We run television and data services from geostationary orbit and replace four spacecraft a year.
We need an all-electric communications satellite, built in a metalworking shop that cannot cure carbon composites and has no dies for large parts.

1. Launch: stand upright on a 1194 mm clamp-band adapter (flange 1215 mm with a 15° ramp, spigot recess 1184.3 mm, register 1209.2 mm, 8 mm key). Stay inside a cylinder 4.6 m across and 8.5 m high. Weigh no more than 6,000 kg fuelled.
2. Launch loads: 8 g down the axis with 2 g across; 2 g of pull with 2 g across; 10 g any way on whatever stands out from the body; 20 g on equipment boxes.
3. Xenon electric propulsion only, with at least 1,150 kg on board. Thrust must go through the mass centre as the tank empties, and exhaust must stay off the solar cells.
4. Power: a 100 V bus and 21.6 kW in sunlight, with one thruster firing. The payload stays on through a 72-minute eclipse.
5. At least 55 Ku-band channels on air together, with spares for failed ones.
6. Coverage at 12 GHz, all on the Earth's disc: two beams no wider than 1°; two regions 2.5° across, with edges as sharp as a 1° beam's; two beams no wider than 2°.
7. Mounting faces of the electronics stay below 70 °C.
8. Whatever is stowed deploys in orbit once, unaided. Solar power then follows the sun without end.
9. On the ground: crane lift when fuelled; xenon filling and battery charging with the body closed. The last boxes fitted are plugged by hand, no plug more than 750 mm from an opening.

The designer's answer:

**What the numbers ask for**

At 5,400 kg, 8 g puts 5,400 × 9.81 × 8 = 424 kN down into the ring. With the mass centre about 2.6 m up, 2 g across gives 106 kN × 2.6 m = 276 kN·m. One thruster takes 4.5 kW of the 21.6 kW, so payload and platform have 17.1 kW. A 72-minute eclipse then takes 17.1 × 1.2 = 20.5 kWh.

**Packing a 44 m spacecraft into a 4.6 m cylinder**

| Choice | Taken | Alternative | Why it loses |
|---|---|---|---|
| Load path | central tube on the ring, tank inside | box of panels alone | the ring's load would bend a 22 mm deck |
| Panels | 20 mm honeycomb, 1 mm skins: 7.4 kg/m² | solid plate | equal stiffness takes 13.8 mm, 37 kg/m² |
| Wings | five panels each, 2.3 × 3.9 m | four; or three taller ones | four give 17.6 kW; three would be 6.5 m tall on a 5.5 m wall |
| Large dishes | two nested on each side | one above the other | 2.6 + 2.3 m leaves 0.4 m of a 5.3 m wall for feeds |
| Thrusters | two on each jointed arm | fixed to the body | a fixed thrust line cannot follow the mass centre |

The body is 2 m square. Its north and south walls carry the wings and radiate heat; its east and west walls carry the large dishes. Two smaller dishes and a feed tower stand on top.

**Ring, tube and tank**

The tube is 1194 mm across with a 6 mm wall, 22,400 mm² in section. At its foot a row of 9 mm screw holes leaves 71% of that, so 424 kN with 276 kN·m gives (19 + 41.5) / 0.71 = 85 MPa. It stands on the ring's shoulder, so its 120 radial M8 screws see only pull and bending: 4 × 276 kN·m / (120 × 1.194 m) + 106 kN / 120 = 8.6 kN on the worst.

The 1100 mm tank hangs in the tube on 24 radial studs. Full, it weighs 1,404 kg, and 8 g puts 110 kN / 24 = 4.6 kN on each. 2 g across adds 2 × 27.5 kN / 24 = 2.3 kN sideways, which makes 5.1 kN on the worst. The studs slide in the tube's wall, so the tank can swell.

**Getting heat out**

Dual amplifiers sit over heat pipes in the wall cores, and headers spread the heat up and down. I estimate 3.5 kW a wall. A mirror at 40 °C radiates about 435 W/m², so 8 m² would do; each wall has 14.5 m², which leaves room for sunlight and for warm structure in view. Twenty more tubes radiate from their own collectors, past the walls' edges.

**Dishes without a press**

Spinning makes only round bowls, but these feeds need offset paraboloids. Each large dish is therefore a spun 1.5 mm bowl with a honeycomb layer bonded in, milled to the true shape and faced with foil. Honeycomb and a back shell stiffen it. Beam width is about 70° × 25 mm / aperture. The inner dishes' 2,466 mm projected aperture gives 0.71°. The outer ones' 2,097 mm gives 0.83° a horn, and seven horns at 76 mm pitch, 4,401 mm away, cover 1.73 × 0.99 + 0.83 = 2.5° at the narrowest. The top dishes give 1.8° and 1.4°.

**Holding down, then letting go**

Thirty hold-downs carry the appendages at launch: eight a wing, three an arm, two a large dish. Each draws a cup onto a cone with a cord, which a thermal knife cuts. On a wing, 170 kg × 98 m/s² / 8 = 2.1 kN acts about 90 mm out, some 190 N·m a stack. Under 15 kN the 60/52 mm seat stays shut to 197 N·m.

Springs open the wings, closed ropes keep the panels in step, and a damper on every hinge line slows them. At the stop each spring still gives 0.74 N·m, and a leaf latches the hinge. The outer dishes open and splay before the inner ones can.

**Turning joints**

| Axis | Needs, estimated | Drive gives |
|---|---|---|
| Wing, endless | 5 N·m | 55 N·m |
| Arm base, lift, roll | 12 N·m | 55 N·m |
| Dish opening, trim | 2 N·m | 30 N·m |

Wings and arms share one actuator: a 1° stepper, a 160:1 strain-wave set and an 80 × 100 × 20 duplex bearing. 55 N·m asks 0.34 N·m of the motor before losses. Eight M4 screws hold the flexspline by friction to 8 × 3.3 kN × 0.15 × 19 mm = 75 N·m. Wing drives add a 60-track slip ring. Arm joints add a flat spiral of xenon tube, because rigid gas line cannot twist.

**Pieces, at four spacecraft a year**

| Family | Material | Process and what it asks |
|---|---|---|
| Launch ring | aluminium 6061-T6 | turned and milled from plate |
| Central tube, mast | 5052-H32 | rolled, welded; 1 mm play at the ring, filled by bond |
| Panel skins | 5052-H32 | laser-cut, bonded to bought honeycomb |
| Bent brackets | 5052-H32 | laser-cut, bent at an inside radius of 1.5 × thickness |
| Dishes, back shells | 5052-H32 | spun; a central flat for the tailstock |
| Hinge halves | 7075-T6 | milled |
| Actuator output flange, gear housing | titanium grade 2 | turned, drilled |
| Bent poles, rigid waveguides | 6061-T4 | bent in the softer temper |
| Hinge pins; springs | stainless 304; spring steel 301 | turned; wound |
| Blankets | multilayer fabric | cut and sewn to shape |

Tank, thrusters, batteries, radio units, wheels, trackers, dampers and hold-downs are bought.

**Power, radio and gas lines**

Each wing sends up to 110 A through its drive's hollow shaft and slip ring to a 12 kW regulator, and a tie joins the two regulators. Thruster leads and xenon follow the arms through the hollow joints. Inside the body, flexible waveguide carries what the tubes send, and coax what the receivers hear. Rigid waveguide runs over the top deck and up the tower.

**Order of assembly and service**

1. Tube on ring, webs, base deck, tank, floors with wheels, top deck.
2. Radiator walls, equipped lying aside.
3. Tower, waveguides and top dishes. With east and west open, the looms between all units fitted so far are plugged and tested.
4. End walls. Their own units are plugged through sixteen 300 mm hatches.
5. Feeds, arms, large dishes, then wings, hinge by hinge.

**Check against the brief**

- Adapter: met on its nominal sizes; the fits, above all an 8 mm key in an 8 mm slot, still need tolerances.
- Envelope: met, about 4.2 m across over the outer dishes' blankets and 7.6 m high.
- Mass: met, 5,400 kg, with some 540 kg of that allowed for looms. The four wing panels still to be added bring about 4 × 34 = 136 kg more, which leaves 464 kg for heavier hold-downs and power parts.
- Launch loads: to be tested. The wing seats have only 4% in hand at 10 g, and that if all eight share alike; they need a wider ring or more pull in the cords. Beside a weld 5052 yields near 90 MPa, so the tube needs a thicker foot to carry its 85 MPa. At 20 g a battery's 12 screws take 62 × 196 N / 12 = 1.0 kN each, for which their inserts must be pull-tested.
- Xenon: met, 1,300 kg in 905 l.
- Thrust line and exhaust: missed by a fifth thruster, which is fixed under the base deck and pushes 0.9 m off the axis; to be tested for the four on the arms. The fifth must be left out: four remain, and only one fires at a time. A raised forearm can reach into a turning wing, so control software must keep them apart.
- Power: missed for part of the year. Ten panels of 2.2 kW give 22 kW with the sun square to them, 2% in hand before line losses. Recharging after an eclipse takes at least 20.5 kWh / 22.8 h = 0.9 kW more, and only 0.4 kW is left. At the solstices the sun stands 23° off, and in June it is also 3% weaker, which leaves 22 × 0.92 × 0.97 = 19.6 kW. Then, and as cells age, payload must be shed while a thruster fires. To end that, each wing needs seven panels: 14 × 2.2 × 0.92 × 0.97 = 27.5 kW, 27% in hand for line losses and for ageing, which the cells' maker must still confirm for the slow climb through the radiation belts and the years of service. The wings' hold-downs, leads, slip rings and regulators must then be sized anew.
- Eclipse: met with new batteries, 75% of 27.2 kWh, with no thruster firing. Whether the last quarter covers discharge losses and ageing is for their maker to confirm; if not, modules must be added.
- Channels: met, 63 of 84 tubes on air.
- Coverage: apertures suffice; patterns to be tested. Aluminium is my trade for a shop without carbon: a 2.6 m dish grows 3 mm over 50 K. What that and uneven heating do to the beams must be worked out before release.
- Temperature: to be tested; I expect 60 °C under the tubes. The end walls have blankets and no heat pipes, so their units still need a heat sum.
- Deployment: to be tested on weight-relieving rigs, since the drives cannot lift their links on the ground. The switches that sense separation from the launcher have still to be added.
- Sun tracking: met, the wing drives turn without end.
- Crane lift: met under a spreader frame that keeps the sling's legs upright. There are four blocks with four M10 each, and two legs can carry it at 27 kN each; the skins round a block yield at 180 kN.
- Filling and charging: filling is met, through a valve in the base deck. Charging is missed: the umbilical socket in the same deck reaches the batteries only by way of a computer's supply line, and at that computer's 60 W, 27.2 kWh would take some 450 hours. The socket needs its own line to a power regulator, sized for the charging current.
- Plug reach: met, about 580 mm at most from a hatch's edge.

The model that follows has none of these changes yet, and they hold up its release.

design.py (build123d, millimetres) builds the pieces and their assembly, and ends with product, the parts list, where each made piece names the folder of its shop programs. Its other words: bodies: what moves as one, the first standing still; joins: how the copies of a body hold; joints: a tree, each at 0 in the pose drawn; stops: copies that meet at the end of a range; couples: gears, screws, belts and cables; springs: their two ends; cables: drawn only; order: each copy with the way it comes from, and how far; show: about six seconds of the product at work; stands: false if it is held, hung or bolted down; mounted: what a wall, door or bench holds; bends: pressed aside as the other moves; yearly: how many are made in a year; spec: the ratings, loads, sizes and flows of such a product; drives: what moves each axis; tools: tool points with their payload; balances: it walks, flies, swims or balances. Part 1 of 6:

FILE: design.py
"""All-electric geostationary communications satellite, stowed for launch."""

import functools
import math
import random
from collections import defaultdict, namedtuple

from build123d import *


X, Y, Z = Vector(1, 0, 0), Vector(0, 1, 0), Vector(0, 0, 1)
ON_FLOOR = (Align.CENTER, Align.CENTER, Align.MIN)
PITCH = {3: 0.5, 4: 0.7, 5: 0.8, 6: 1.0, 8: 1.25, 10: 1.5, 16: 2.0}  # ISO metric coarse
CLEAR = {3: 3.4, 4: 4.5, 5: 5.5, 6: 6.6, 8: 9, 10: 11}  # ISO 273 medium
HEAD = {3: 5.5, 4: 7, 5: 8.5, 6: 10, 8: 13, 10: 16}  # ISO 4762
BOND, PRESS = 0.1, 0.05  # play of a bonded seat on each side, and grip of a pressed one on the diameter

# Sandwich panels have a core of perforated honeycomb, which backs the skins all over and vents through its edges.
CORE, SKIN, WING_SKIN = 20, 1, 0.3
PANEL = CORE + 2 * SKIN
HEAD_SINK = 7  # the screws of the radiator walls lie under the mirror's face
FOIL = 1  # a multilayer blanket
TILES, CELLS = 0.2, 0.4

# Body
HALF = 1000
INNER = HALF - PANEL
BASE_Z, DECK_Z = 430, 5720
FLOOR_ZS, DRIVE_Z = (1500, 4400), 3300
WEB_BOLT_ZS = [z for z in range(660, 5500, 240) if z != DRIVE_Z]  # midway between heat pipes
DECK_BOLT, WEB_END_BOLTS = 650, (700, 930)
WALL_TOP, WALL_EDGE = 5900, 1310
HEM_W, HEM_ZS = 40, (3460, 5170)  # a strip of blanket along a wall's side edges
WALL_SIDE = [(1490, BASE_Z), (1490, 1680), (1190, 1680), (1190, HEM_ZS[0]), (WALL_EDGE, HEM_ZS[0]), (WALL_EDGE, HEM_ZS[1]), (1450, 5230), (1450, 5640), (1330, WALL_TOP)]
# Four solid blocks are bonded between the walls' skins, over the end walls; a hoist fitting takes each by four M10 on the wall's mid-plane.
# The skins round one yield at 180 kN, and two legs of the sling carry 27 kN each
HOIST_X, HOIST_W, HOIST_H, HOIST_TAPS = HALF - PANEL / 2, 240, 200, (-90, -30, 30, 90)
TAB_W, TAB_L, TAB_PITCH, TAB_ZS = 30, 40, 160, (5280, 5400, 5520)  # the blankets' fasteners along a wall's upper edges
BUTTON_D, BUTTON_PITCH, FLAP_W, FLAP_L, FLAP_LEAN = 14, 130, 80, 150, 17  # buttons along the blankets' seams, and the tower cap's two flaps

# Hand holes in the end walls, through which those walls' own units are plugged; ground connections in the base deck
HATCH_D, COVER_D, COVER_T, COVER_PCD = 300, 350, 2, 330
HATCHES = [(s * y, z) for y, z in ((400, 900), (620, 2450), (620, 4080)) for s in (-1, 1)] + [(-450, 5420), (775, 4620)]
BULKHEADS = {"Fill valve": ((-500, 800), 20), "Umbilical socket": ((500, -800), 45)}  # place and diameter
BULKHEAD_T, BULKHEAD_IN = 4, 35

# Launch ring (1194 clamp-band interface), central tube and tank
TUBE_D, TUBE_WALL, TUBE_Z = 1194, 6, 20
RING_D, RING_BORE, RING_H, RING_LIP, RING_RAMP = 1215, 1150, 49, 6, 15
RECESS_D, RECESS_H, REGISTER_D, REGISTER_H, KEYWAY_W = 1184.3, 3, 1209.2, 2.5, 8  # take the adapter's spigot, its shear lip and its clocking key
RING_BOLTS, RING_BOLT_Z = 120, 37  # M8: 8.6 kN on the worst one at 2 g sideways and 2 g of pull, without the bond
RING_PLAY, DECK_PLAY, TANK_PLAY = 1, 30, 20  # on the diameter, for the rolled tube's errors; the ring's is filled by its bond
TANK_D, TANK_BARREL, TANK_Z, TANK_STUDS, STUD_D, STUD_L, STUD_SCREW = 1100, 270, 1900, 24, 25, 25, 10  # 905 l inside a wall of 10.5
TANK_LEAD, TUBE_BLANKET_ZS = (-30, 2000), (50, 450)  # bearing and height of the hole for the tank's heaters and thermistors
NOTCH_BEARINGS, NOTCH_DEEP = (6, 22), 90  # in the tube's top edge, under the jumpers' feed-throughs

# Equipment on the inner faces of the walls. Its film heaters are left out
UNIT_SPAN, UNIT_FOOT, UNIT_EAR = 400, 6, 15
FEW, SOME, ALL = (90,), (30, 90), (30, 90, 150)  # screw rows either side of a unit's middle, between the heat pipes: under 1 kN a screw at 20 g
COLUMNS = (-725, -245, 245, 725)
BATTERY_X, BATTERY_Z, BATTERY_SPAN, BATTERY_WIDE, BATTERY_HIGH = 500, 780, 840, 420, 200
SERVICE_Z = 1260
UNITS = {  # width, height, places along and up the wall, screw rows
    "Power regulator": (340, 200, [(COLUMNS[0], SERVICE_Z)], ALL),
    "Thruster supply": (320, 170, [(COLUMNS[1], SERVICE_Z)], FEW),
    "Computer": (260, 180, [(COLUMNS[2], SERVICE_Z)], FEW),
    "Dual amplifier": (200, 80, [(x, z) for z in (1980, 2460, 2940, 3660) for x in COLUMNS], FEW),
    "Output multiplexer": (200, 70, [(x, z) for z in (2220, 2700, 3900) for x in COLUMNS], FEW),
    "Input multiplexer": (260, 100, [(x, 4140) for x in COLUMNS] + [(x, 3300) for x in COLUMNS[::3]], FEW),
    "Receiver": (260, 120, [(x, 5340) for x in COLUMNS] + [(x, 4800) for x in COLUMNS[1:3]], FEW),
    "Channel processor": (420, 220, [(x, 4800) for x in COLUMNS[::3]], ALL),
    "Power distributor": (260, 180, [], SOME),
    "Heater controller": (260, 120, [], FEW),
    "Gyro unit": (260, 170, [], FEW),
    "Command transponder": (260, 110, [], FEW),
}
END_Y, END_ZS = 380, (1340, 2000, 5100)
END_UNITS = {-1: ("Power distributor", "Heater controller", "Receiver"), 1: ("Gyro unit", "Command transponder", "Receiver")}  # up each half of an end wall
# Heat pipes lie across each radiator wall in its core, bonded to both skins, with one under every tube. Headers on the inner skin cross
# all but the lowest three, and spread the wall's 3.5 kW over its height: about 40 C on the mirror and 60 C under the tubes
PIPE_L, PIPE_W, PIPE_PITCH = 2340, 30, 120
PIPE_ZS = [z for z in range(720, 5700, PIPE_PITCH) if abs(z - DRIVE_Z) > PIPE_PITCH]
HEADER_H, HEADER_XS, HEADER_ZS = 14, (485, 960), (1010, 5660)
PLUG_X, PLUG_H = (-130, -65, 0, 65, 130), 10
TUBE_OUTPUT_X = 40  # of the two travelling-wave tubes in an amplifier
RADIATING_X, RADIATING_SPAN, RADIATING_ZS = 1160, 230, (3750, 3880, 4010, 4980, 5110)
RADIATING_PORT_X, RADIATING_AXIS = -20, 36

# Drive box and its boards
BOX_L, BOX_W, BOX_H, BOX_WALL, BOX_FLOOR, BOX_BOSS, BOX_LID = 370, 160, 30, 8, 3, 6, 2
BOX_CORNER, POCKET_CORNER, BOSS_D = 10, 8.5, 7
BOARD_L, BOARD_W, BOARD_T, BOARD_X = 160, 120, 1.6, 86
BOARD_HOLES = [(x, y) for x in (-72, 72) for y in (-52, 52)]
BOARD_MOTORS, BOARD_DATA_X, BOARD_ROW, SMALL_SHELL, LARGE_SHELL = (-48, -16, 16, 48), 36, 50, 25, 47  # D-sub plugs, and the pitch of their screw locks
BOARD_PLUGS = [(x, BOARD_ROW, SMALL_SHELL) for x in BOARD_MOTORS] + [(BOARD_MOTORS[0], -BOARD_ROW, SMALL_SHELL), (BOARD_DATA_X, -BOARD_ROW, LARGE_SHELL)]
LID_SCREWS = [(x, y * (BOX_W - BOX_WALL) / 2) for x in (-150, 150) for y in (-1, 1)]

# Rotary actuator of wings and arms; z = 0 is its output face
MOUNT_Z, MOUNT_D, MOUNT_T, MOUNT_PCD, PILOT_D = -28, 144, 10, 132, 114
OUTPUT_D, OUTPUT_PCD, SPIGOT_D = 92, 76, 40
RETAINER_PCD, RETAINER_T = 107, 6
BEARING_BORE, BEARING_D, BEARING_W = 80, 100, 20  # duplex 71816
NIP = 0.6
HUB_Z, CLAMP_T, CLAMP_PCD, CLAMP_SCREWS = MOUNT_Z - BEARING_W, 6, 72, 6
# The flexspline's boss lies on a step of the output flange: eight M4 hold 75 N m by friction, and two dowels clock it
STEP_Z, STEP_D, HUB_PCD, HUB_D, HUB_SCREWS, BOSS_T, DOWEL_D, DOWEL_L = HUB_Z - 3, 48, 38, 26, 8, 5, 4, 10
SPLINE_D, SPLINE_Z, SPLINE_W, TIE_PCD, CUP_D = 85, -76, 10, 75, 63  # strain-wave set, size 25
BARREL_D, MOTOR_Z, BELL_Z, REAR_Z, REAR_PCD = 96, -82, -122, -142, 84
STATOR_D, STATOR_Z, STATOR_L, ROTOR_D, ROTOR_SEAT = 62, -98.5, 22, 40, 27
SMALL_BORE, SMALL_D, SMALL_W, SMALL_ZS = 25, 37, 7, (-96, -131)  # bearing 6805
WASHER_BORE, WASHER_D, WASHER_T, WASHER_WAVES, WASHER_FREE, WASHER_H = 30, 36.5, 0.4, 3, 3, 1.5  # the wave washer behind the rear one
WASHER_Z, WASHER_NIP = SMALL_ZS[1] - WASHER_H, 0.2
SENSOR_D, SENSOR_W, TIE_SINK = 44, 8, 5
WAY_D, WAY_WALL, WAY_ZS = 20, 2, (-152, -30)
DRIVE_LENGTH, RATIO = 277, 160
END_ROOM_Z, LEAD_Z, LEAD_ANGLE, SENSOR_ANGLE = -124.5, -125.5, 67.5, 22.5  # the stator's leads leave its rear face, and go out through the end bell
# At each arm joint the xenon line, a hard-drawn tube, is wound into a flat spiral 2.4 m long: 190 MPa at 135 degrees either way
XENON_D, COIL_RS, COIL_TURNS, COIL_Z, CAN_D, CAN_FLOOR, CAN_H = 2, (58, 18), 10, -156, 130, 3, 20

# Solar wing
WING_W, WING_H, WING_Z, WING_PANELS, WING_PITCH = 2300, 3900, 700, 5, 37
YOKE_OFF = 54  # from the wall to the middle of the yoke
HOLD_DOWNS = [(s * x, z) for x, z in ((630, 4080), (795, 3360), (570, 2040), (910, 900)) for s in (-1, 1)]
Seat = namedtuple("Seat", "d cone bore")  # every hold-down parts at a flat ring round a 90 degree cone, which takes its shear
WING_SEAT, LOCK_CONE = Seat(60, 52, 46), Seat(30, 16, 8)  # a wing's seats stay shut up to 197 N m under 15 kN; 10 g asks 189
BUSH_COLLAR, CONE_H, RELEASE_CUP_T = 80, 2.5, 8
RELEASE_D, RELEASE_FOOT, RELEASE_FOOT_T, RELEASE_PCD = 64, 100, 8, 82
CELL_COLUMNS, CELL_BLOCKS, CELL_MARGIN, CELL_GAP = 32, 6, 25, 5
HINGE_W, HINGE_REACH, HINGE_TANG, HINGE_EYE, HINGE_PIN, PIN_PLAY, PIN_L, PIN_LEAD = 140, 25, 40, 8, 8, 0.04, 165, 0.8
FORK_LUGS, TONGUE_LUGS, HINGE_PAD, HINGE_RELIEF = (60, 70), (47, 56), 42, 3  # one hinge of a line floats 4 either way: 80 K between two panels
LINER_D, LINER_FLANGE, END_PLAY, CROSS_PIN, CROSS_PIN_L = 10, 15, 0.2, 3, 14
TOOTH_W, TOOTH_H, TOOTH_ZS, TOOTH_LEAD, LATCH_PLAY = 10, 1.2, (11, 15), 0.8, 0.2  # from the stop face
LEAF_W, LEAF_L, LEAF_T, LEAF_SCREWS = 30, 40, 0.4, [(-8, -14), (8, -14)]
ROOT_HALF, ROOT_T, ROOT_SCREWS = 200, 8, (-40, 40)
SPRING_WIRE, SPRING_R, SPRING_TURNS, SPRING_PITCH, SPRING_LEG = 2.5, 7.25, 30, 2.7, 18
SPRING_PRELOAD = 160  # degrees with the hinge open: 0.74 N m a spring, of which the latch takes 0.12, and 1180 MPa when folded
# Every hinge line has a damper of its own, 250 N m s/rad at the root and 150 between panels, which takes its own two springs: a wing opens
# in 3.6 minutes. A pin then carries 3.5 N m at most and a rope 100 N, and the lines keep in step within 5 degrees
DAMPER_D, DAMPER_L, VANE_D, DAMPER_EAR, DAMPER_GRIP, DAMPER_PIN_Z, DAMPER_SCREWS = 32, 36, 24, 6, 20, 12, [(22, 9), (15, 19)]
PULLEY_D, YOKE_PULLEY_D, PULLEY_W, GROOVE_W, ROPE_D, NIPPLE_D = 60, 30, 18, 3, 2, 4
ROOT_PULLEY_D = 2 * YOKE_PULLEY_D + ROPE_D  # 2:1 at the rope's centre
STOP_L, STOP_W, STOP_T, STOP_TANG, STOP_PITCH = 24, 36, 20, 70, 24  # abutments of the yoke's rope sheaths, with a tang between its skins
STOPS_AT = [(ROOT_HALF, 3395), (WING_W / 2, 4505)]

# Thruster arm
ARM_X, ARM_OUT, ARM_Z, LIFT_X = 1080, 200, 560, -1060
UPPER_BOOM, UPPER_WALL, UPPER_OUT, UPPER_ENDS = 60, 2, 125, (LIFT_X + 85, ARM_X - 55)
ELBOW_T, SHOULDER_T, FLANGE_T = 10, 8, 8
POLE_D, POLE_WALL, POLE_BEND, FOREARM_END = 60, 2, 180, 580
CROSS_SCREW, CROSS_HOLE = 20, 5.1  # an M5 screw this far from its end clocks a pole on its spigot
THRUSTER_XS, THRUSTER_D, THRUSTER_H, THRUSTER_PCD = (80, 410), 240, 110, 200
PLATE_T, PLATE_HALF, SADDLE, SADDLE_T, SADDLE_SCREWS, SADDLE_XS = 6, 130, 80, 20, (-30, 30), (-90, 245, 565)
SLEEVE_XS = (-760, -430)
LIFT_RANGE, ROLL_RANGE = [-45, 180], [-90, 180]  # to keep station the forearm dips aft and rolls outward, away from the turning wing
# A thruster plate has a launch lock under each end saddle, whose cup is screwed to an angle: 71 N m on each at 10 g
ELBOW_LOCK_X, LOCK_W, LOCK_T, LOCK_FOOT, LOCK_LEG, LOCK_OUT, LOCK_SEAT, ARM_CUP_T, ARM_CUP_PCD = -800, 60, 10, 100, 75, 62, 36, 16, 44
PAD_L = 120  # the elbow's cup is screwed to a pad, which is bonded on the boom from edge to edge
# The long releases of arms and inner reflectors stand on plates, which spread their moment: 1.2 kN an insert at 10 g
BASE_W, BASE_T, BASE_UP, BASE_SCREWS = 160, 10, 35, [(s * 66, y) for s in (-1, 1) for y in (-31, 13, 57, 101)]
BODY_THRUSTER = (640, 640)

# The side reflectors' faces are cut from paraboloids whose axes lie along z once they are open, and whose foci lie at their feeds' phase centres.
# Diameter; how far the focus lies from the bowl's bottom, how far off its normal, and on which bearing; rim plane; depth over the back shell,
# and that shell's diameter; centre height; pivot; the cant of the opening axis, and the angle about it
Reflector = namedtuple("Reflector", "d slant offset bearing rim_x back back_d z pivot_y pivot_z cant opening")
RELEASE_L = 230
INNER_DISH = Reflector(2600, 4054, 10.8, 165, HALF + RELEASE_L, 170, 1480, 2570, 550, 900, 6.4, 81.2)
OUTER_DISH = Reflector(2300, 4401, 18.4, -163, WALL_EDGE + RELEASE_L, 140, 1310, 2950, -550, 600, -11.6, 75.7)
DISH_T, DISH_FLAT, DISH_LIP, DISH_BANDS, DISH_VENT = 1.5, 60, 30, 16, 8
FACE_OFF, FACE_MARGIN = 6, 15  # a side dish's face stands so far before its middle, and ends so far inside its lip
BACK_FLAT, BACK_BAND, CORE_EDGE = 200, 8, 10  # honeycomb fills the room between a side dish and its back shell, and is open at its edge
RIB_T, RIB_START, RIB_KNEE, RIB_TIP, RIB_SHORT, CUP_STUD = 12, 260, 700, 28, 8, 14  # ribs lead each launch lock into the back shell
CHEEK_T, CHEEK_LAP = 6, 50  # two cheeks on a boom's flanks carry its bond out to the shell's edge
OUTER_LOCK_Y = 905
BOOM_W, BOOM_H, BOOM_WALL, BOOM_START, BOOM_PAST, BOOM_PLATE_T = 100, 60, 3, 60, 200, 8
POINTER_D, POINTER_FLANGE, POINTER_PCD, POINTER_OUT, POINTER_OUT_PCD, POINTER_L = 90, 120, 106, 20, 50, 70
SPLAY, TRIM, PART_OPEN = 45, 2, 65

# Tower and antennas
TOWER = [(200, -645), (505, -645), (640, -530), (600, -280), (130, 20), (-90, -130)]
TOWER_TOP, MAST_AT, MAST_D, MAST_WALL, FORMER_T, FORMER_Z = 7380, (290, -340), 380, 3, 8, 6700
# The mast is bonded between its foot and a plug. Fourteen M8 run through these and the deck, into a cleat on the central tube's wall and
# a beam across its mouth. The tower's 4.3 kN m at 10 g pull 5 kN at most on one, and none of it goes into the honeycomb
TOWER_FOOT_T, PLUG_WINDOW, BEAM_T, BEAM_H, BEAM_WINDOW, CLEAT_H, CLEAT_SPAN = 20, 160, 20, 160, 70, 120, 50
BEAM_BOLTS, CLEAT_BOLTS = (-255, -230, -205, -165, -135, 100), (9.5, 17.5, 20, 22.5)  # outward from the mast's axis; degrees either side of the beam
CLEAT_SCREWS, BEAM_ROWS = (7, 14, 21), (40, 70, 100)  # through the tube's wall: degrees either side of the beam; under the deck
TopDish = namedtuple("TopDish", "d focus centre z tilt bearing")  # centre and height of the rim, and the bearing that it leans to
WEST_DISH, NORTH_DISH = TopDish(980, 1000, (-785, -250), 6270, 17, -32), TopDish(1230, 1000, (310, 745), 6150, 13, -92)
HUB_H, HUB_BORE, PEDESTAL_TOP = 50, 50, 110
FOOT_D, FOOT_T, FOOT_PCD, FOOT_SCREWS = 220, 12, 200, 8  # of a pedestal: 0.75 kN an insert and 0.45 MPa in the deck's core at 10 g
# A subreflector is shaped so that every way from its horn's phase centre over it and its dish is as long as the next, within 1 mm.
# Its terms are the mm that x^i y^j adds at the rim
Sub = namedtuple("Sub", "d terms")
SUB_POWERS = [(2, 0), (1, 1), (0, 2), (3, 0), (2, 1), (1, 2), (0, 3), (4, 0), (3, 1), (2, 2), (1, 3), (0, 4)]
WEST_SUB = Sub(260, (18.4, 12.4, 28.7, -4.3, -4.9, -7, 4.4, 4, 3.6, 6.7, -5, 4.5))
NORTH_SUB = Sub(300, (36.4, 1, 21.2, -0.3, 11.3, 0.3, 4.4, 2.6, -0.6, 13.8, 0.2, 5))
SIDE_SUB = Sub(380, (38.2, -1.6, 38, 1.6, -1.1, 1.6, -1.1, 1.8, -0.2, 3.5, -0.2, 1.7))
SUB_SEAT, SUB_SCREWS, SUB_DEPTH = 1.2, (-15, 15), 50  # its middle is pressed flat by so much, for the saddle
Strut = namedtuple("Strut", "z bearing reach pitch roll", defaults=(0, 0))
SUB_STRUTS = [Strut(7080, 214, 555, 12, -21), Strut(6960, 90, 517, 20.5, -0.7)]  # each subreflector faces midway between its horn and its dish
FEED_STRUTS = [Strut(6310, 214, 570), Strut(6245, 90, 460)]
SIDE_SUB_AT, SIDE_SUB_RUN, SIDE_SUB_PITCH, SIDE_SUB_ROLL = (500, 5385), (100, 265), 9.2, 4.5  # an ellipsoid, which images the east horn onto the inner dish's focus
EAST_FEED_AT, EAST_FEED_REACH = (470, 4715), 360
WEST_FEED_AT, WEST_FEED_RUN, WEST_FEED_TILT, WEST_FEED_TWIST = (572, 5078), (275, 120), 17.6, 13.3  # stands in the focus of the opened inner dish
SIDE_HOOD_AT, SIDE_HOOD_ROLL = (1400, 503, 5400), -10
SPLITTER_W, SPLITTER_H, SPLITTER_BOSS = 64, 90, 30
THROAT, HORN_NECK, HORN_STUB, SPOT_STUB = 19, 24, 12, 16  # every feed's round guide passes all above 9.3 GHz
HORN_D, HORN_L, CAP_D, CAP_SKIRT = 130, 220, 150, 45
SPOT_CAP_D, SPOT_CAP_SKIRT = 88, 25
CAP_T, CAP_GAP = 7, 0.5  # half a wave at 12 GHz, and the bed of silicone that holds it
SPOT_D, SPOT_L, SPOT_PITCH, CLUSTER_AT, CLUSTER_TWIST = 70, 150, 76, (-450, 4850), -25  # aimed at the opened outer dish
DIVIDER_AT, DIVIDER_L, DIVIDER_W, DIVIDER_H, ADAPTER_L = (-450, 5120), 200, 70, 60, 32
OMNI_D, OMNI_Z, OMNI_TOP, RADOME_D, RADOME_T, RADOME_PCD = 110, 117, 160, 52, 3, 92
BEACON_Z, BEACON_XS, HIGH_BEACON_X = 5760, (-1320, 1320), -1190
OMNIS, TOP_HORNS, SUN_SENSOR_AT = [(455, -520), (494, -375)], [(438, -266), (240, -400)], (305, -530)
STEM_D = 20  # of a sun sensor
# Under the base deck's east and west edges a command antenna and a sun sensor look aft and outward
AFT_AT, AFT_SEAT, AFT_OMNI_X, AFT_SENSOR_X, AFT_PORT = (-880, -250), 110, -60, 70, (-735, -310)
TRACKER_X, TRACKER_Z, TRACKER_L, TRACKER_PCD, BAFFLE_L, BAFFLE_D, BAFFLE_NECK = 252, 4890, 80, 100, 255, 130, 76
WHEEL_R, WHEEL_D, WHEEL_H, WHEEL_PCD, WHEEL_TILT = 1080, 350, 120, 100, 30
# A wheel sits on a bridge with a foot at each end, bolted through the floor: under 1 kN a screw at 20 g
BRIDGE_T, BRIDGE_W, BRIDGE_FOOT, BRIDGE_SLOPE, WHEEL_SEAT, BRIDGE_SCREWS = 8, 240, 50, 220, 150, (-100, -35, 35, 100)
XENON_AT = (-720, 450)
QUILT_AT = (1220, 5430)

# Waveguides, WR75 (bore 19 x 9.5)
GUIDE_W, GUIDE_H, GUIDE_WALL, GUIDE_CORNER, GUIDE_BEND, GUIDE_FLANGE = 22, 12.5, 1.5, 0.5, 45, 38
FLANGE_SCREWS = [(x, y) for x in (-13.2, 13.2) for y in (-14.25, 14.25)]  # flange UBR 120, M4
GUIDE_FLANGE_T, THROUGH_T, THROUGH_COLLAR, GANG_T, COAX_L = 5, 8, 44, 20, 30  # a feed-through stands as far out of either face of the deck
RISERS_AT, RISERS, RISER_PITCH, RISER_BEARING, RISER_RUN = (697, -528), 4, 28, 143, 100
COMB_L, COMB_W, COMB_T, COMB_ZS = 122, 40, 4, (5900, 6200, 6550, 6950, 7280)
COMB_SCREWS = [(x, y) for x in (-14.5, 14.5) for y in (-56, 0, 56)]
JUMPER_AT, JUMPERS, JUMPER_STEP, JUMPER_RISE, JUMPER_RUN, JUMPER_TURN = (660, -320), 5, (18, 45), 170, 345, 125
LINK_AT, LINK_RISE, LINK_OUT, LINK_RUN = (40, -680), 160, 125, 590
POST_XS, POST_Y, POST_W, POST_T = (150, 520), -690, 30, 6  # two posts carry the link


# ---------------------------------------------------------------- frames, holes and plain shapes


def frame(origin, z=Z, x=None):
    return Plane(origin, x_dir=x, z_dir=z).location


def spot(place, point=(0, 0, 0)):
    return (place * Pos(point)).position


def heading(place, way=Z):
    return spot(place, way) - spot(place)


def polar(r, degrees):
    return r * math.cos(math.radians(degrees)), r * math.sin(math.radians(degrees))


def ring(pcd, count=4, start=45, centre=(0, 0)):
    return [(centre[0] + x, centre[1] + y) for x, y in (polar(pcd / 2, start + 360 * k / count) for k in range(count))]


def mirrored(side):
    """A whole outline from its right half, listed upward."""
    return side + [(-x, y) for x, y in reversed(side)]


Drilling = namedtuple("Drilling", "at along d depth tap tap_depth")


def drilled(at, along, d, depth):
    return Drilling(Vector(at), Vector(along), d, depth, 0, 0)


def tapped(at, along, size, depth):
    return Drilling(Vector(at), Vector(along), size - PITCH[size], depth + 3 * PITCH[size], size, depth)


def bore(holes):
    """Cuts drilled and tapped holes from the part that is being built."""
    sizes = [(hole, *size) for hole in holes for size in [(hole.d, hole.depth)] + [(hole.tap, hole.tap_depth)] * bool(hole.tap)]
    if sizes:
        add([frame(hole.at - hole.along, hole.along) * Cylinder(d / 2, depth + 1, align=ON_FLOOR, mode=Mode.PRIVATE) for hole, d, depth in sizes], mode=Mode.SUBTRACT)


def circles(holes, mode=Mode.SUBTRACT):
    """Round holes (x, y, d) in the sketch that is being drawn."""
    for d in sorted({hole[2] for hole in holes}):
        with Locations(*(hole[:2] for hole in holes if hole[2] == d)):
            Circle(d / 2, mode=mode)


def oblongs(slots, mode=Mode.SUBTRACT):
    """Rectangles (x, y, length, width, angle) in the sketch that is being drawn."""
    shapes = [Pos(x, y) * Rectangle(length, width, rotation=angle, mode=Mode.PRIVATE) for x, y, length, width, angle in slots]
    if shapes:
        add(shapes, mode=mode)


def polygon(points, mode=Mode.ADD):
    turn = sum(a[0] * b[1] - a[1] * b[0] for a, b in zip(points, points[1:] + points[:1]))
    Polygon(*(points if turn > 0 else points[::-1]), align=None, mode=mode)


def seat(centre, d, pcd, size):
    """A pilot hole with four clearance holes round it."""
    return [(*centre, d)] * bool(d) + [(x, y, CLEAR[size]) for x, y in ring(pcd, centre=centre)]


def chamfered(profile):
    """A turned profile of (r, z) or (r, z, chamfer) as plain corners."""
    corners = []
    for before, here, after in zip(profile[-1:] + profile[:-1], profile, profile[1:] + profile[:1]):
        for other in (before, after) if len(here) == 3 else (here,):
            share = here[2] / math.dist(here[:2], other[:2]) if len(here) == 3 else 0
            corners.append((here[0] + (other[0] - here[0]) * share, here[1] + (other[1] - here[1]) * share))
    return corners


def turned(profile, holes=()):
    with BuildPart() as part:
        with BuildSketch(Plane.XZ):
            polygon(chamfered(profile))
        revolve(axis=Axis.Z)
        bore(holes)
    return part.part


def sleeve(bore_d, d, z0, z1):
    return [(bore_d / 2, z0), (d / 2, z0), (d / 2, z1), (bore_d / 2, z1)]


def plate(sketch, thickness, holes=()):
    with BuildPart() as part:
        extrude(sketch, amount=thickness, dir=Z)
        bore(holes)
    return part.part


def sag(d, focus):
    """How far a paraboloid rises from its flat middle to the diameter d."""
    return (d * d / 4 - DISH_FLAT**2) / (4 * focus)


def box_tube(width, height, wall, length):
    with BuildPart() as part:
        with BuildSketch():
            RectangleRounded(width, height, 2 * wall)
            RectangleRounded(width - 2 * wall, height - 2 * wall, wall, mode=Mode.SUBTRACT)
        extrude(amount=length)
    return part.part


Pole = namedtuple("Pole", "length screwed angle rest", defaults=((), 0, 0))  # screwed: its ends that sit on a spigot; it bends toward x, and runs on


def pole_end(p):
    return Pos(POLE_BEND, 0, p.length) * Rot(0, p.angle, 0) * Pos(-POLE_BEND, 0, p.rest)


def cross_screws(p):
    """The heads' seats, on the pole's side."""
    return [(pole_end(p) if end else Pos()) * frame((0, -POLE_D / 2, CROSS_SCREW * (1 - 2 * end)), -Y, X) for end in p.screwed]


def pole_holes(p):
    return [drilled(spot(place), heading(place, -Z), CROSS_HOLE, 3 * POLE_WALL) for place in cross_screws(p)]


def pole(p):
    with BuildPart() as part:
        with BuildSketch() as section:
            Circle(POLE_D / 2)
            Circle(POLE_D / 2 - POLE_WALL, mode=Mode.SUBTRACT)
        extrude(amount=p.length)
        if p.angle:
            revolve(Pos(0, 0, p.length) * section.sketch.face(), Axis((POLE_BEND, 0, p.length), Y), p.angle)
            extrude(pole_end(p) * section.sketch, amount=p.rest, dir=heading(pole_end(p), -Z))
        bore(pole_holes(p))
    return part.part


# ---------------------------------------------------------------- bent brackets
# The foot lies on z = 0 and runs toward -y from the bend; the leaf rises beyond it. Holes are (across, from the bend, d).

Bracket = namedtuple("Bracket", "t angle width foot foot_holes leaf tip leaf_holes leaf_taps", defaults=([],))
BEND_FACTOR, BRACKET_CORNER = 1.5, 15


def bend_axis(t, angle):
    """Its height over a strip's underside; a positive angle folds up."""
    return (1 + BEND_FACTOR) * t if angle > 0 else -BEND_FACTOR * t


def past_bend(t, angle):
    return Pos(0, 0, bend_axis(t, angle)) * Rot(angle, 0, 0) * Pos(0, 0, -bend_axis(t, angle))


def leaf_frame(b):
    """The outer face of the leaf, with y running away from the bend."""
    return past_bend(b.t, b.angle)


def bracket_leg(width, length, tip, holes, way):
    with BuildSketch() as leg:
        polygon([(-width / 2, 0), (width / 2, 0), (tip / 2, way * length), (-tip / 2, way * length)])
        fillet([v for v in leg.vertices() if abs(v.Y) > 1], BRACKET_CORNER)
        circles([(x, way * y, d) for x, y, d in holes])
    return leg.sketch


def leaf_taps(b):
    return [tapped(spot(leaf_frame(b), p), heading(leaf_frame(b)), 6, b.t + 3) for p in b.leaf_taps]


def bracket(b):
    foot, leaf = bracket_leg(b.width, b.foot, b.width, b.foot_holes, -1), bracket_leg(b.width, b.leaf, b.tip, b.leaf_holes, 1)
    with BuildPart() as part:
        extrude(foot, amount=b.t, dir=Z)
        revolve(part.faces().sort_by(Axis.Y)[-1], Axis((0, 0, (1 + BEND_FACTOR) * b.t), X), b.angle)
        extrude(leaf_frame(b) * leaf, amount=b.t, dir=heading(leaf_frame(b)))
        bore(leaf_taps(b))
    return part.part


def feet(b, place):
    """Where the foot's screws enter what lies under it."""
    return [spot(place, (x, -y, 0)) for x, y, _ in b.foot_holes]


def footprint(b, place):
    return [spot(place, (s * (b.width / 2 + 2), y, 0)) for s, y in ((-1, -b.foot - 2), (1, -b.foot - 2), (1, 2 * b.t), (-1, 2 * b.t))]


def bolt_rows(across, rows, size):
    return [(s * across, y, CLEAR[size]) for y in rows for s in (-1, 1)]


SHOULDER_SEAT, ROLL_FOOT, ROLL_SEAT, KNUCKLE_FOOT, KNUCKLE_SEAT, TRACKER_SEAT, BEACON_SEAT, CLUSTER_SEAT = 175, 65, 92, 55, 75, 85, 90, 170
SHOULDER_BRACKET = Bracket(10, 90, 200, 120, bolt_rows(75, (45, 100), 6), 260, 170, seat((0, SHOULDER_SEAT), PILOT_D + 0.5, MOUNT_PCD, 6))
ROLL_BRACKET = Bracket(8, 90, 160, 115, seat((0, ROLL_FOOT), SPIGOT_D + 0.3, OUTPUT_PCD, 6), 170, 160, seat((0, ROLL_SEAT), PILOT_D + 0.5, MOUNT_PCD, 6))
KNUCKLE = Bracket(8, 90, 130, 95, seat((0, KNUCKLE_FOOT), 20.3, POINTER_OUT_PCD, 5), 140, 130, seat((0, KNUCKLE_SEAT), POINTER_D + 0.5, POINTER_PCD, 5))
TRACKER_BRACKET = Bracket(6, 30, 140, 70, bolt_rows(60, (52,), 5), 145, 120, seat((0, TRACKER_SEAT), 30, TRACKER_PCD, 5))
AFT_BRACKET = Bracket(6, 45, 240, 80, bolt_rows(95, (22, 64), 5), 150, 220, [(AFT_OMNI_X, AFT_SEAT, HORN_NECK + 2 * BOND), (AFT_SENSOR_X, AFT_SEAT, STEM_D + 2 * BOND)])
BEACON_BRACKET = Bracket(4, 90, 100, 110, bolt_rows(32, (90,), 5), 130, 70, [(0, BEACON_SEAT, HORN_NECK + 2 * BOND)])
CLUSTER = [(0, CLUSTER_SEAT), *ring(2 * SPOT_PITCH, 6, 0, (0, CLUSTER_SEAT))]
CLUSTER_BRACKET = Bracket(4, 60, 240, 70, bolt_rows(95, (45,), 5), 280, 220, [(x, y, HORN_NECK + 2 * BOND) for x, y in CLUSTER])
RIM_T = 12
RIM_BEND = (1 + BEND_FACTOR) * RIM_T
RIM_SEAT = INNER - RIM_BEND - OUTER_LOCK_Y
RIM_BRACKET = Bracket(RIM_T, 90, 150, 220, [(x, y, CLEAR[6]) for x in (-60, 0, 60) for y in (30, 200)], RIM_SEAT + 55, 100, [], ring(RELEASE_PCD, centre=(0, RIM_SEAT)))
TRIM_OUT = KNUCKLE_FOOT + (1 + BEND_FACTOR) * KNUCKLE.t + POINTER_OUT - KNUCKLE.t  # from the opening axis to the trim output
TRIM_ASIDE = KNUCKLE_SEAT + (1 + BEND_FACTOR) * KNUCKLE.t + POINTER_OUT - KNUCKLE.t  # from the wall bracket to the trim axis


def back_x(dish):
    return dish.rim_x + dish.back


def opening_x(dish):
    return back_x(dish) - BOOM_PLATE_T - TRIM_OUT


def hinge_bracket(dish):
    reach = opening_x(dish) - HALF - (1 + BEND_FACTOR) * KNUCKLE.t
    return Bracket(KNUCKLE.t, 90, 260, 110, bolt_rows(100, (45, 90), 6), reach + 65, 130, seat((0, reach), POINTER_D + 0.5, POINTER_PCD, 5))


def make_shoulder_bracket():
    return bracket(SHOULDER_BRACKET)


def make_roll_bracket():
    return bracket(ROLL_BRACKET)


def make_knuckle():
    return bracket(KNUCKLE)


# The wheel's bridge: its front foot, the slope, the back leg and the rear foot, each with its start, its length and the bend after it
SLOPE_AT = past_bend(BRIDGE_T, WHEEL_TILT)
LEG_AT, HEEL = SLOPE_AT * Pos(0, BRIDGE_SLOPE, 0) * past_bend(BRIDGE_T, -90), past_bend(BRIDGE_T, 90 - WHEEL_TILT)
BRIDGE_LEG = spot(LEG_AT * HEEL).Z / math.cos(math.radians(WHEEL_TILT))
BRIDGE = [(Pos(0, -BRIDGE_FOOT, 0), BRIDGE_FOOT, WHEEL_TILT), (SLOPE_AT, BRIDGE_SLOPE, -90), (LEG_AT, BRIDGE_LEG, 90 - WHEEL_TILT), (LEG_AT * Pos(0, BRIDGE_LEG, 0) * HEEL, BRIDGE_FOOT, 0)]
BRIDGE_FEET = [spot(BRIDGE[k][0], (x, BRIDGE_FOOT / 2, 0)) for k in (0, -1) for x in BRIDGE_SCREWS]
BRIDGE_HOLES = [tapped(p, Z, 6, BRIDGE_T + 2) for p in BRIDGE_FEET]
BRIDGE_HOLES += [drilled(spot(SLOPE_AT, (*p, BRIDGE_T)), heading(SLOPE_AT, -Z), CLEAR[5], BRIDGE_T + 3) for p in ring(WHEEL_PCD, centre=(0, WHEEL_SEAT))]


def make_wheel_bracket():
    with BuildPart() as part:
        for start, length, angle in BRIDGE:
            with BuildSketch(Plane(start * Pos(0, length, 0) * Plane.XZ.location)) as section:
                Rectangle(BRIDGE_W, BRIDGE_T, align=(Align.CENTER, Align.MIN))
            extrude(amount=length)
            if angle:
                revolve(section.sketch.face(), Axis(spot(start, (0, length, bend_axis(BRIDGE_T, angle))), math.copysign(1, angle) * X), abs(angle))
        bore(BRIDGE_HOLES)
    return part.part


def make_tracker_bracket():
    return bracket(TRACKER_BRACKET)


def make_aft_bracket():
    return bracket(AFT_BRACKET)


def make_beacon_bracket():
    return bracket(BEACON_BRACKET)


def make_cluster_bracket():
    return bracket(CLUSTER_BRACKET)


def make_rim_bracket():
    return bracket(RIM_BRACKET)


def make_inner_hinge_bracket():
    return bracket(hinge_bracket(INNER_DISH))


def make_outer_hinge_bracket():
    return bracket(hinge_bracket(OUTER_DISH))


# ---------------------------------------------------------------- where things stand on the south and east sides

WALL_AT = frame((0, -INNER, 0), -Y, X)
END_WALL_AT = frame((INNER, 0, 0), X, Y)
WEB_AT = frame((0, PANEL / 2, 0), -Y, X)
SIDES = {"south": Rot(0, 0, 0), "north": Rot(0, 0, 180)}
ENDS = {"east": Rot(0, 0, 0), "west": Rot(0, 0, 180)}
QUARTERS = [Rot(0, 0, 90 * k) for k in range(4)]

SHOULDER_Z = ARM_Z - UPPER_BOOM / 2 - SHOULDER_T  # output face of the arm's base joint
SHOULDER_AT = frame((ARM_X, -HALF, SHOULDER_Z + MOUNT_Z + (1 + BEND_FACTOR) * SHOULDER_BRACKET.t), -Y, -X)
PLATE_Z = ARM_Z - SADDLE / 2 - PLATE_T
FOREARM_Y = -HALF - UPPER_OUT - UPPER_BOOM / 2 + MOUNT_Z - (1 + BEND_FACTOR) * ROLL_BRACKET.t - ROLL_SEAT
LOCK_BRACKETS_AT = [frame((x, FOREARM_Y + LOCK_OUT, PLATE_Z), X, -Y) for x in SADDLE_XS[::2]]
ARM_LOCKS, ELBOW_LOCK_AT = [(x, PLATE_Z - LOCK_SEAT) for x in SADDLE_XS[::2]], (ELBOW_LOCK_X, ARM_Z)
AFT_BRACKET_AT = frame((*AFT_AT, BASE_Z), -Z, Y)
AFT_OMNI_AT, AFT_SENSOR_AT = (AFT_BRACKET_AT * leaf_frame(AFT_BRACKET) * Pos(x, AFT_SEAT, AFT_BRACKET.t) * Rot(0, 0, 90) for x in (AFT_OMNI_X, AFT_SENSOR_X))
TRACKERS_AT = [frame((s * TRACKER_X, -HALF, TRACKER_Z), -Y, s * Z) for s in (-1, 1)]
BEACON_DROP = BEACON_BRACKET.foot_holes[0][1]
LOW_BEACONS_AT = [frame((x, -INNER, BEACON_Z - BEACON_DROP), Y, X) for x in BEACON_XS]
HIGH_BEACON_AT = frame((HIGH_BEACON_X, -INNER, BEACON_Z + BEACON_DROP), Y, -X)
WHEEL_AT = Rot(0, 0, 45) * frame((WHEEL_R, 0, FLOOR_ZS[0] + PANEL / 2), Z, Y)
CLUSTER_BRACKET_AT = frame((HALF, *CLUSTER_AT), X, Y) * Rot(0, 0, CLUSTER_TWIST)
INNER_RELEASES = [(y, INNER_DISH.z + z) for y, z in (polar((INNER_DISH.d - DISH_LIP) / 2, a) for a in (60, 120))]
OUTER_RELEASE_Z = round(OUTER_DISH.z + math.sqrt(((OUTER_DISH.d - DISH_LIP) / 2) ** 2 - OUTER_LOCK_Y**2))
OUTER_RELEASES = [(s * OUTER_LOCK_Y, OUTER_RELEASE_Z) for s in (-1, 1)]
RIM_BRACKETS_AT = [frame((s * (WALL_EDGE + BASE_T - RIM_BEND), -INNER, OUTER_RELEASE_Z), Y, s * Z) for s in (-1, 1)]
UNDER_DECK, TUBE_BORE = DECK_Z - PANEL, TUBE_D - 2 * TUBE_WALL
MAST_R, MAST_BEARING = math.hypot(*MAST_AT), math.degrees(math.atan2(MAST_AT[1], MAST_AT[0]))
CLEAT_AT, CLEAT_R = Pos(0, 0, UNDER_DECK) * Rot(0, 0, MAST_BEARING), TUBE_BORE / 2 - BOND
CLEAT_TAPS = [polar(CLEAT_R - BEAM_T / 2, s * a) for s in (-1, 1) for a in CLEAT_BOLTS]
TOWER_BOLTS = [tuple(spot(CLEAT_AT, p))[:2] for p in CLEAT_TAPS + [(MAST_R + out, 0) for out in BEAM_BOLTS]]
SIDE_STRUT_AT = frame((HALF, *SIDE_SUB_AT), X, Z)
EAST_FEED_STRUT_AT = frame((HALF, *EAST_FEED_AT), X, -Z)
WEST_FEED_STRUT_AT = frame((HALF, *WEST_FEED_AT), X, Z) * Rot(0, 0, WEST_FEED_TWIST)
STRUT_FEET = (SIDE_STRUT_AT, EAST_FEED_STRUT_AT, WEST_FEED_STRUT_AT)
RISER_FRAME = Pos(*RISERS_AT, DECK_Z + GANG_T) * Rot(0, 0, RISER_BEARING)
RISER_YS = [(k - (RISERS - 1) / 2) * RISER_PITCH for k in range(RISERS)]
JUMPERS_AT = [(JUMPER_AT[0] + k * JUMPER_STEP[0], JUMPER_AT[1] + k * JUMPER_STEP[1]) for k in range(JUMPERS)]
TOP_DISHES = {"West": WEST_DISH, "North": NORTH_DISH}
RISER_ENDS = [spot(RISER_FRAME, (RISER_RUN + GANG_T + 20, y, 0)) for y in RISER_YS]  # where their lines drop through the tower top


def pedestal(dish):
    """The bent pole under a top dish, and the place of its foot."""
    over_end = FLANGE_T + 2 * DISH_T + HUB_H + sag(dish.d, dish.focus)
    rim = spot(pole_end(Pole(0, (), dish.tilt, PEDESTAL_TOP)), (0, 0, over_end))
    return Pole(round(dish.z - rim.Z - DECK_Z - FOOT_T), (0, 1), dish.tilt, PEDESTAL_TOP), Pos(*dish.centre, DECK_Z) * Rot(0, 0, dish.bearing) * Pos(-rim.X, 0, 0)


PEDESTALS, PEDESTALS_AT = zip(*map(pedestal, TOP_DISHES.values()))

# Cable ways through the panels
PORT_D, SMALL_PORT_D = 60, 20
ARM_PORT, TRACKER_PORT = (700, 490), (200, TRACKER_Z + 100)
END_PORTS = [(-850, 1100), (850, 1100)]
AMPLIFIER_PORTS = [(s * 920, z) for s in (-1, 1) for z in (4100, 5200)]
FEED_PORTS = [(CLUSTER_AT[0], 4920), (WEST_FEED_AT[0], 4920)]
WEB_PORTS = [(700, 1050), (700, 4600)]
FLOOR_PORTS = [(150, 700), (700, 150)]
BASE_PORT, TOWER_PORT = (860, 440), (520, -540)


def canted(dish):
    """The frame of a reflector's joints, turned about its trim axis."""
    return Pos(0, dish.pivot_y, dish.pivot_z) * Rot(dish.cant, 0, 0)


def hinge_bracket_at(dish):
    hand = math.copysign(1, dish.pivot_y)
    return canted(dish) * frame((HALF, hand * (TRIM_ASIDE + (1 + BEND_FACTOR) * KNUCKLE.t), 0), X, hand * Z)


def strut_frame(strut):
    """On the mast's axis: z along the strut, y up before the roll."""
    return Pos(*MAST_AT, strut.z) * Rot(0, 0, strut.bearing) * Rot(0, -strut.pitch, 0) * frame((0, 0, 0), X, Y) * Rot(0, 0, strut.roll)


# ---------------------------------------------------------------- sandwich panels
# bolts (x, y, size) pass through, with their heads sunk by sink; taps (x, y, size, face) are inserts in the back (0) or front (1) face;
# edge taps are (x, y, way in); windows and ports (x, y, d) and slots go through; notches are in the core alone; seats (x, y, d) stay bare.

Panel = namedtuple("Panel", "outline bolts taps edge_taps windows ports slots opening notches seats skin sink", defaults=([],) * 9 + (SKIN, 0))
TAP_DEPTH, EDGE_TAP_DEPTH = 13, 17


def flat(points, place):
    return [tuple(round(v, 3) for v in spot(place.inverse(), p))[:2] for p in points]


def screw_rows(span, rows):
    return [(s * span / 2, t * y) for s in (-1, 1) for t in (-1, 1) for y in rows]


def unit_screws(name):
    return screw_rows(UNIT_SPAN, UNITS[name][3])


def under(place, points, panel_at):
    """Where the screws at points of place enter a panel."""
    return flat([spot(place, p) for p in points], panel_at)


BOX_SCREWS, XENON_SCREWS, RADIATING_SCREWS, DIVIDER_SCREWS = ([(s * span / 2, 0) for s in (-1, 1)] for span in (UNIT_SPAN, 260, RADIATING_SPAN, DIVIDER_L + 2 * UNIT_EAR))
BATTERY_SCREWS = screw_rows(BATTERY_SPAN, ALL)
WALL_LOCKS = (*HOLD_DOWNS, ELBOW_LOCK_AT)


def base_taps(locks):
    return [(x + u, z + v) for x, z in locks for u, v in BASE_SCREWS]


def base_patches(locks):
    return [[(x + s * (BASE_W / 2 + 2), z + BASE_UP + t * (BASE_W / 2 + 2)) for s, t in ((-1, -1), (1, -1), (1, 1), (-1, 1))] for x, z in locks]


def wall_panel():
    decks = (BASE_Z + PANEL / 2, *FLOOR_ZS, DECK_Z - PANEL / 2)
    ends = HALF - PANEL / 2
    units = [(p, unit_screws(name)) for name in UNITS for p in UNITS[name][2]] + [((COLUMNS[3], SERVICE_Z), BOX_SCREWS)]
    units += [((s * BATTERY_X, BATTERY_Z), BATTERY_SCREWS) for s in (-1, 1)] + [((s * RADIATING_X, z), RADIATING_SCREWS) for s in (-1, 1) for z in RADIATING_ZS]
    inside = [(x + u, z + v, 5) for (x, z), screws in units for u, v in screws]
    inside += [(*p, 5) for place in (*LOW_BEACONS_AT, HIGH_BEACON_AT) for p in flat(feet(BEACON_BRACKET, place), WALL_AT)]
    inside += [(*p, 6) for place in RIM_BRACKETS_AT for p in flat(feet(RIM_BRACKET, place), WALL_AT)]
    outside = [(*p, 6) for lock in WALL_LOCKS for p in ring(RELEASE_PCD, centre=lock)] + [(*p, 6) for p in flat(feet(SHOULDER_BRACKET, SHOULDER_AT), WALL_AT)]
    outside += [(*p, 6) for p in base_taps(ARM_LOCKS)] + [(*p, 5) for place in TRACKERS_AT for p in flat(feet(TRACKER_BRACKET, place), WALL_AT)]
    crossings = [(s * x, z, PIPE_W, PIPE_W + 4, 0) for s in (-1, 1) for x in HEADER_XS for z in PIPE_ZS]  # room for potting under the headers
    hoists = [(s * HOIST_X, WALL_TOP, HOIST_W + 2 * BOND, 2 * (HOIST_H + BOND), 0) for s in (-1, 1)]
    return Panel(
        mirrored(WALL_SIDE),
        bolts=[(x, z, 6) for x in (-ends, 0, ends) for z in WEB_BOLT_ZS] + [(s * DECK_BOLT, z, 6) for z in decks for s in (-1, 1)] + [(x, z, 6) for x, z in ring(MOUNT_PCD, centre=(0, DRIVE_Z))],
        taps=[(*p, 0) for p in inside] + [(*p, 1) for p in outside],
        windows=[(0, DRIVE_Z, PILOT_D + 0.5)],
        ports=[(*ARM_PORT, PORT_D), *((s * TRACKER_PORT[0], TRACKER_PORT[1], SMALL_PORT_D) for s in (-1, 1))],
        notches=[(0, z, PIPE_L + 2, PIPE_W + 2 * BOND, 0) for z in PIPE_ZS] + crossings + hoists,
        seats=[(*p, RELEASE_FOOT + 6) for p in WALL_LOCKS],
        sink=HEAD_SINK,
    )

def end_wall_panel():
    decks = (BASE_Z + PANEL / 2, *FLOOR_ZS, DECK_Z - PANEL / 2)
    taps = [(*p, 6, 1) for dish in (INNER_DISH, OUTER_DISH) for p in flat(feet(hinge_bracket(dish), hinge_bracket_at(dish)), END_WALL_AT)]
    taps += [(*p, 6, 1) for p in base_taps(INNER_RELEASES)]
    taps += [(*p, 6, 1) for place in STRUT_FEET for p in under(place, ring(OUTPUT_PCD), END_WALL_AT)]
    taps += [(hand * END_Y + u, z + v, 5, 0) for hand, names in END_UNITS.items() for name, z in zip(names, END_ZS) for u, v in unit_screws(name)]
    taps += [(*p, 5, 1) for p in flat(feet(CLUSTER_BRACKET, CLUSTER_BRACKET_AT), END_WALL_AT) + under(Pos(DIVIDER_AT), DIVIDER_SCREWS, Pos())]
    taps += [(*p, 5, 1) for hatch in HATCHES for p in ring(COVER_PCD, centre=hatch)]
    return Panel(
        mirrored([(INNER, BASE_Z), (INNER, DECK_Z)]),
        bolts=[(0, z, 6) for z in WEB_BOLT_ZS] + [(s * DECK_BOLT, z, 6) for z in decks for s in (-1, 1)],
        taps=taps,
        edge_taps=[(s * INNER, z, -s * X) for s in (-1, 1) for z in WEB_BOLT_ZS],
        windows=[(*p, HATCH_D) for p in HATCHES],
        ports=[(*p, PORT_D) for p in END_PORTS + AMPLIFIER_PORTS + FEED_PORTS],
        seats=[(*p, COVER_D + 4) for p in HATCHES],
    )


def web_panel():
    foot, head, root, notch_x, notch = BASE_Z + PANEL, DECK_Z - PANEL, TUBE_D / 2, 690, 110
    return Panel(
        [(root, foot), (INNER, foot), (INNER, DRIVE_Z - notch), (notch_x, DRIVE_Z - notch), (notch_x, DRIVE_Z + notch), (INNER, DRIVE_Z + notch), (INNER, head), (root, head)],
        edge_taps=[(x, z, way) for x, way in ((root, X), (INNER, -X)) for z in WEB_BOLT_ZS] + [(x, z, way) for z, way in ((foot, Y), (head, -Y)) for x in WEB_END_BOLTS],
        ports=[(*p, PORT_D) for p in WEB_PORTS],
    )


def floor_panel():
    near, width, depth = PANEL / 2, PIPE_W + 8, 2 * HEADER_H + 8
    return Panel(
        [(near, near), (INNER, near), (INNER, INNER), (near, INNER)],
        bolts=[(*p, 6) for p in under(WHEEL_AT, BRIDGE_FEET, Pos())],
        edge_taps=[(INNER, DECK_BOLT, -X), (DECK_BOLT, INNER, -Y)],
        windows=[(0, 0, TUBE_D + 2 * BOND)],
        ports=[(*p, PORT_D) for p in FLOOR_PORTS],
        slots=[slot for x in HEADER_XS for slot in ((x, INNER, width, depth, 0), (INNER, x, width, depth, 90))],  # the headers pass here
    )


def deck_panel(bolts, **more):
    return Panel(
        mirrored([(INNER, -INNER), (INNER, INNER)]),
        bolts=[(x, y, 6) for r in WEB_END_BOLTS for x, y in ring(2 * r, start=0)] + bolts,
        edge_taps=[(*tuple(spot(turn, (INNER, s * DECK_BOLT, 0)))[:2], heading(turn, -X)) for turn in QUARTERS for s in (-1, 1)],
        **more,
    )


def bulkhead_screws(d):
    return [(s * (d / 2 + UNIT_EAR), 0) for s in (-1, 1)]


def base_deck_panel():
    below = [p for at, d in BULKHEADS.values() for p in under(Pos(at), bulkhead_screws(d), Pos())]
    below += [p for turn in SIDES.values() for p in flat(feet(AFT_BRACKET, turn * AFT_BRACKET_AT), Pos())]
    return deck_panel(
        [(x, y, 5) for x, y in ring(THRUSTER_PCD, centre=BODY_THRUSTER)],
        taps=[(*p, 5, 1) for p in under(Pos(XENON_AT), XENON_SCREWS, Pos())] + [(*p, 5, 0) for p in below],
        windows=[(0, 0, TUBE_D + DECK_PLAY)] + [(*at, d + 1) for at, d in BULKHEADS.values()],
        ports=[(*BASE_PORT, PORT_D)] + [(s * AFT_PORT[0], s * AFT_PORT[1], SMALL_PORT_D) for s in (-1, 1)],
    )


# Where the jumpers and the link go through the top deck, and how their flanges are turned
THROUGHS = [end for x, y in JUMPERS_AT for end in ((x, y, 90), (x - JUMPER_TURN, y + JUMPER_RUN, 0))] + [(LINK_AT[0] + run, LINK_AT[1], 90) for run in (0, LINK_RUN)]
POST_SLOTS = [(x, POST_Y, POST_T + 2 * BOND, POST_W + 2 * BOND, 0) for x in POST_XS]


def top_deck_panel():
    taps = [p for place in PEDESTALS_AT for p in under(place, ring(FOOT_PCD, FOOT_SCREWS), Pos())]
    slots = [(*p, GUIDE_W + 2 * BOND, GUIDE_H + 2 * BOND, RISER_BEARING) for p in under(RISER_FRAME, [(0, y) for y in RISER_YS], Pos())]
    slots += [(x, y, GUIDE_FLANGE + 2 * BOND, GUIDE_FLANGE + 2 * BOND, 0) for x, y, _ in THROUGHS]
    return deck_panel([(*p, 8) for p in TOWER_BOLTS], taps=[(*p, 6, 1) for p in taps], ports=[(*TOWER_PORT, PORT_D)], slots=slots + POST_SLOTS)


def hinge_notches(half, z, way):
    return [(s * (half - HINGE_W / 2 + 1), z + way * (HINGE_TANG / 2 - 1), HINGE_W + 2, HINGE_TANG + 2, 0) for s in (-1, 1)]


def wing_panel():
    top = WING_Z + WING_H
    return Panel(
        mirrored([(WING_W / 2, WING_Z), (WING_W / 2, top)]),
        windows=[(*p, WING_SEAT.d + 2 * BOND) for p in HOLD_DOWNS],
        notches=hinge_notches(WING_W / 2, WING_Z, 1) + hinge_notches(WING_W / 2, top, -1),
        skin=WING_SKIN,
    )


def yoke_panel():
    root, top, beam, spread, leg = DRIVE_Z + HINGE_REACH, WING_Z + WING_H, 120, 470, 95
    return Panel(
        mirrored([(ROOT_HALF, root), (ROOT_HALF, root + leg), (spread, top - beam), (WING_W / 2, top - beam), (WING_W / 2, top)]),
        opening=mirrored([(ROOT_HALF - leg, root + leg), (spread - leg, top - beam)]),
        notches=hinge_notches(ROOT_HALF, root, 1) + hinge_notches(WING_W / 2, top, -1) + [(x, z + STOP_T / 2, 2 * (STOP_TANG + BOND), STOP_T + 2 * BOND, 0) for x, z in STOPS_AT],
        skin=WING_SKIN,
    )


def panel_face(panel):
    with BuildSketch() as face:
        polygon(panel.outline)
        if panel.opening:
            polygon(panel.opening, Mode.SUBTRACT)
        circles(panel.windows)
        oblongs(panel.slots)
    return face.sketch


def skin(panel):
    face = panel_face(panel)
    with BuildPart() as part:
        with BuildSketch():
            add(face)
            circles([(x, y, HEAD[size] + 1 if panel.sink else CLEAR[size]) for x, y, size in panel.bolts])
            circles([(x, y, CLEAR[size]) for x, y, size, _ in panel.taps] + panel.ports)
        extrude(amount=panel.skin)
    return part.part


def inserts(panel):
    holes = [tapped((x, y, face * CORE), Z * (1 - 2 * face), size, TAP_DEPTH) for x, y, size, face in panel.taps]
    return holes + [tapped((x, y, CORE / 2), way, 6, EDGE_TAP_DEPTH) for x, y, way in panel.edge_taps]


def core(panel):
    """Honeycomb with its potted inserts; the cells are left out"""
    face = panel_face(panel)
    with BuildPart() as part:
        with BuildSketch():
            add(face)
            circles([(x, y, CLEAR[size]) for x, y, size in panel.bolts] + [(x, y, d + 2) for x, y, d in panel.ports])
            oblongs(panel.notches)
        extrude(amount=CORE)
        bore(inserts(panel) + [drilled((x, y, CORE), -Z, HEAD[size] + 1, panel.sink - panel.skin) for x, y, size in panel.bolts if panel.sink])
    return part.part


def make_wall_core():
    return core(wall_panel())


def make_wall_skin():
    return skin(wall_panel())


def make_end_wall_core():
    return core(end_wall_panel())


def make_end_wall_skin():
    return skin(end_wall_panel())


def make_web_core():
    return core(web_panel())


def make_web_skin():
    return skin(web_panel())


def make_floor_core():
    return core(floor_panel())


def make_floor_skin():
    return skin(floor_panel())


def make_base_deck_core():
    return core(base_deck_panel())


def make_base_deck_skin():
    return skin(base_deck_panel())


def make_top_deck_core():
    return core(top_deck_panel())


def make_top_deck_skin():
    return skin(top_deck_panel())


def make_wing_core():
    return core(wing_panel())


def make_wing_skin():
    return skin(wing_panel())


def make_yoke_core():
    return core(yoke_panel())


def make_yoke_skin():
    return skin(yoke_panel())


def facing(panel, thickness, holes=(), patches=()):
    """A layer on a panel's face that leaves its screw heads, ports and fittings bare."""
    with BuildPart() as part:
        with BuildSketch():
            polygon(panel.outline)
            circles([(x, y, HEAD[size] + (2 if panel.sink else 6)) for x, y, size in panel.bolts] + [(x, y, d + 2) for x, y, d in panel.ports + panel.windows] + list(holes))
            oblongs([(x, y, length + 2, width + 2, angle) for x, y, length, width, angle in panel.slots])
            for patch in patches:
                polygon(patch, Mode.SUBTRACT)
        extrude(amount=thickness)
    return part.part


def make_mirror_tiles():  # the seams between the 40 x 40 tiles are left out
    patches = [flat(footprint(SHOULDER_BRACKET, SHOULDER_AT), WALL_AT), *(flat(footprint(TRACKER_BRACKET, place), WALL_AT) for place in TRACKERS_AT)]
    return facing(wall_panel(), TILES, wall_panel().seats + [(0, DRIVE_Z, MOUNT_D + 16)], patches + base_patches(ARM_LOCKS))


def make_end_blanket():
    brackets = [(hinge_bracket(dish), hinge_bracket_at(dish)) for dish in (INNER_DISH, OUTER_DISH)] + [(CLUSTER_BRACKET, CLUSTER_BRACKET_AT)]
    holes = end_wall_panel().seats + [(*p, OUTPUT_D + 4) for p in (SIDE_SUB_AT, EAST_FEED_AT, WEST_FEED_AT)]
    panel = end_wall_panel()._replace(slots=[(*DIVIDER_AT, DIVIDER_L + 4 * UNIT_EAR, DIVIDER_W, 0)])
    return facing(panel, FOIL, holes, [flat(footprint(*b), END_WALL_AT) for b in brackets] + base_patches(INNER_RELEASES))


def make_base_blanket():
    panel = base_deck_panel()
    holes = [(*BODY_THRUSTER, THRUSTER_D + 4)] + [(*at, d + 4 * UNIT_EAR + 4) for at, d in BULKHEADS.values()] + [(x, y, d + 8) for x, y, d in panel.ports]
    return facing(panel, FOIL, holes, [flat(footprint(AFT_BRACKET, turn * AFT_BRACKET_AT), Pos()) for turn in SIDES.values()])
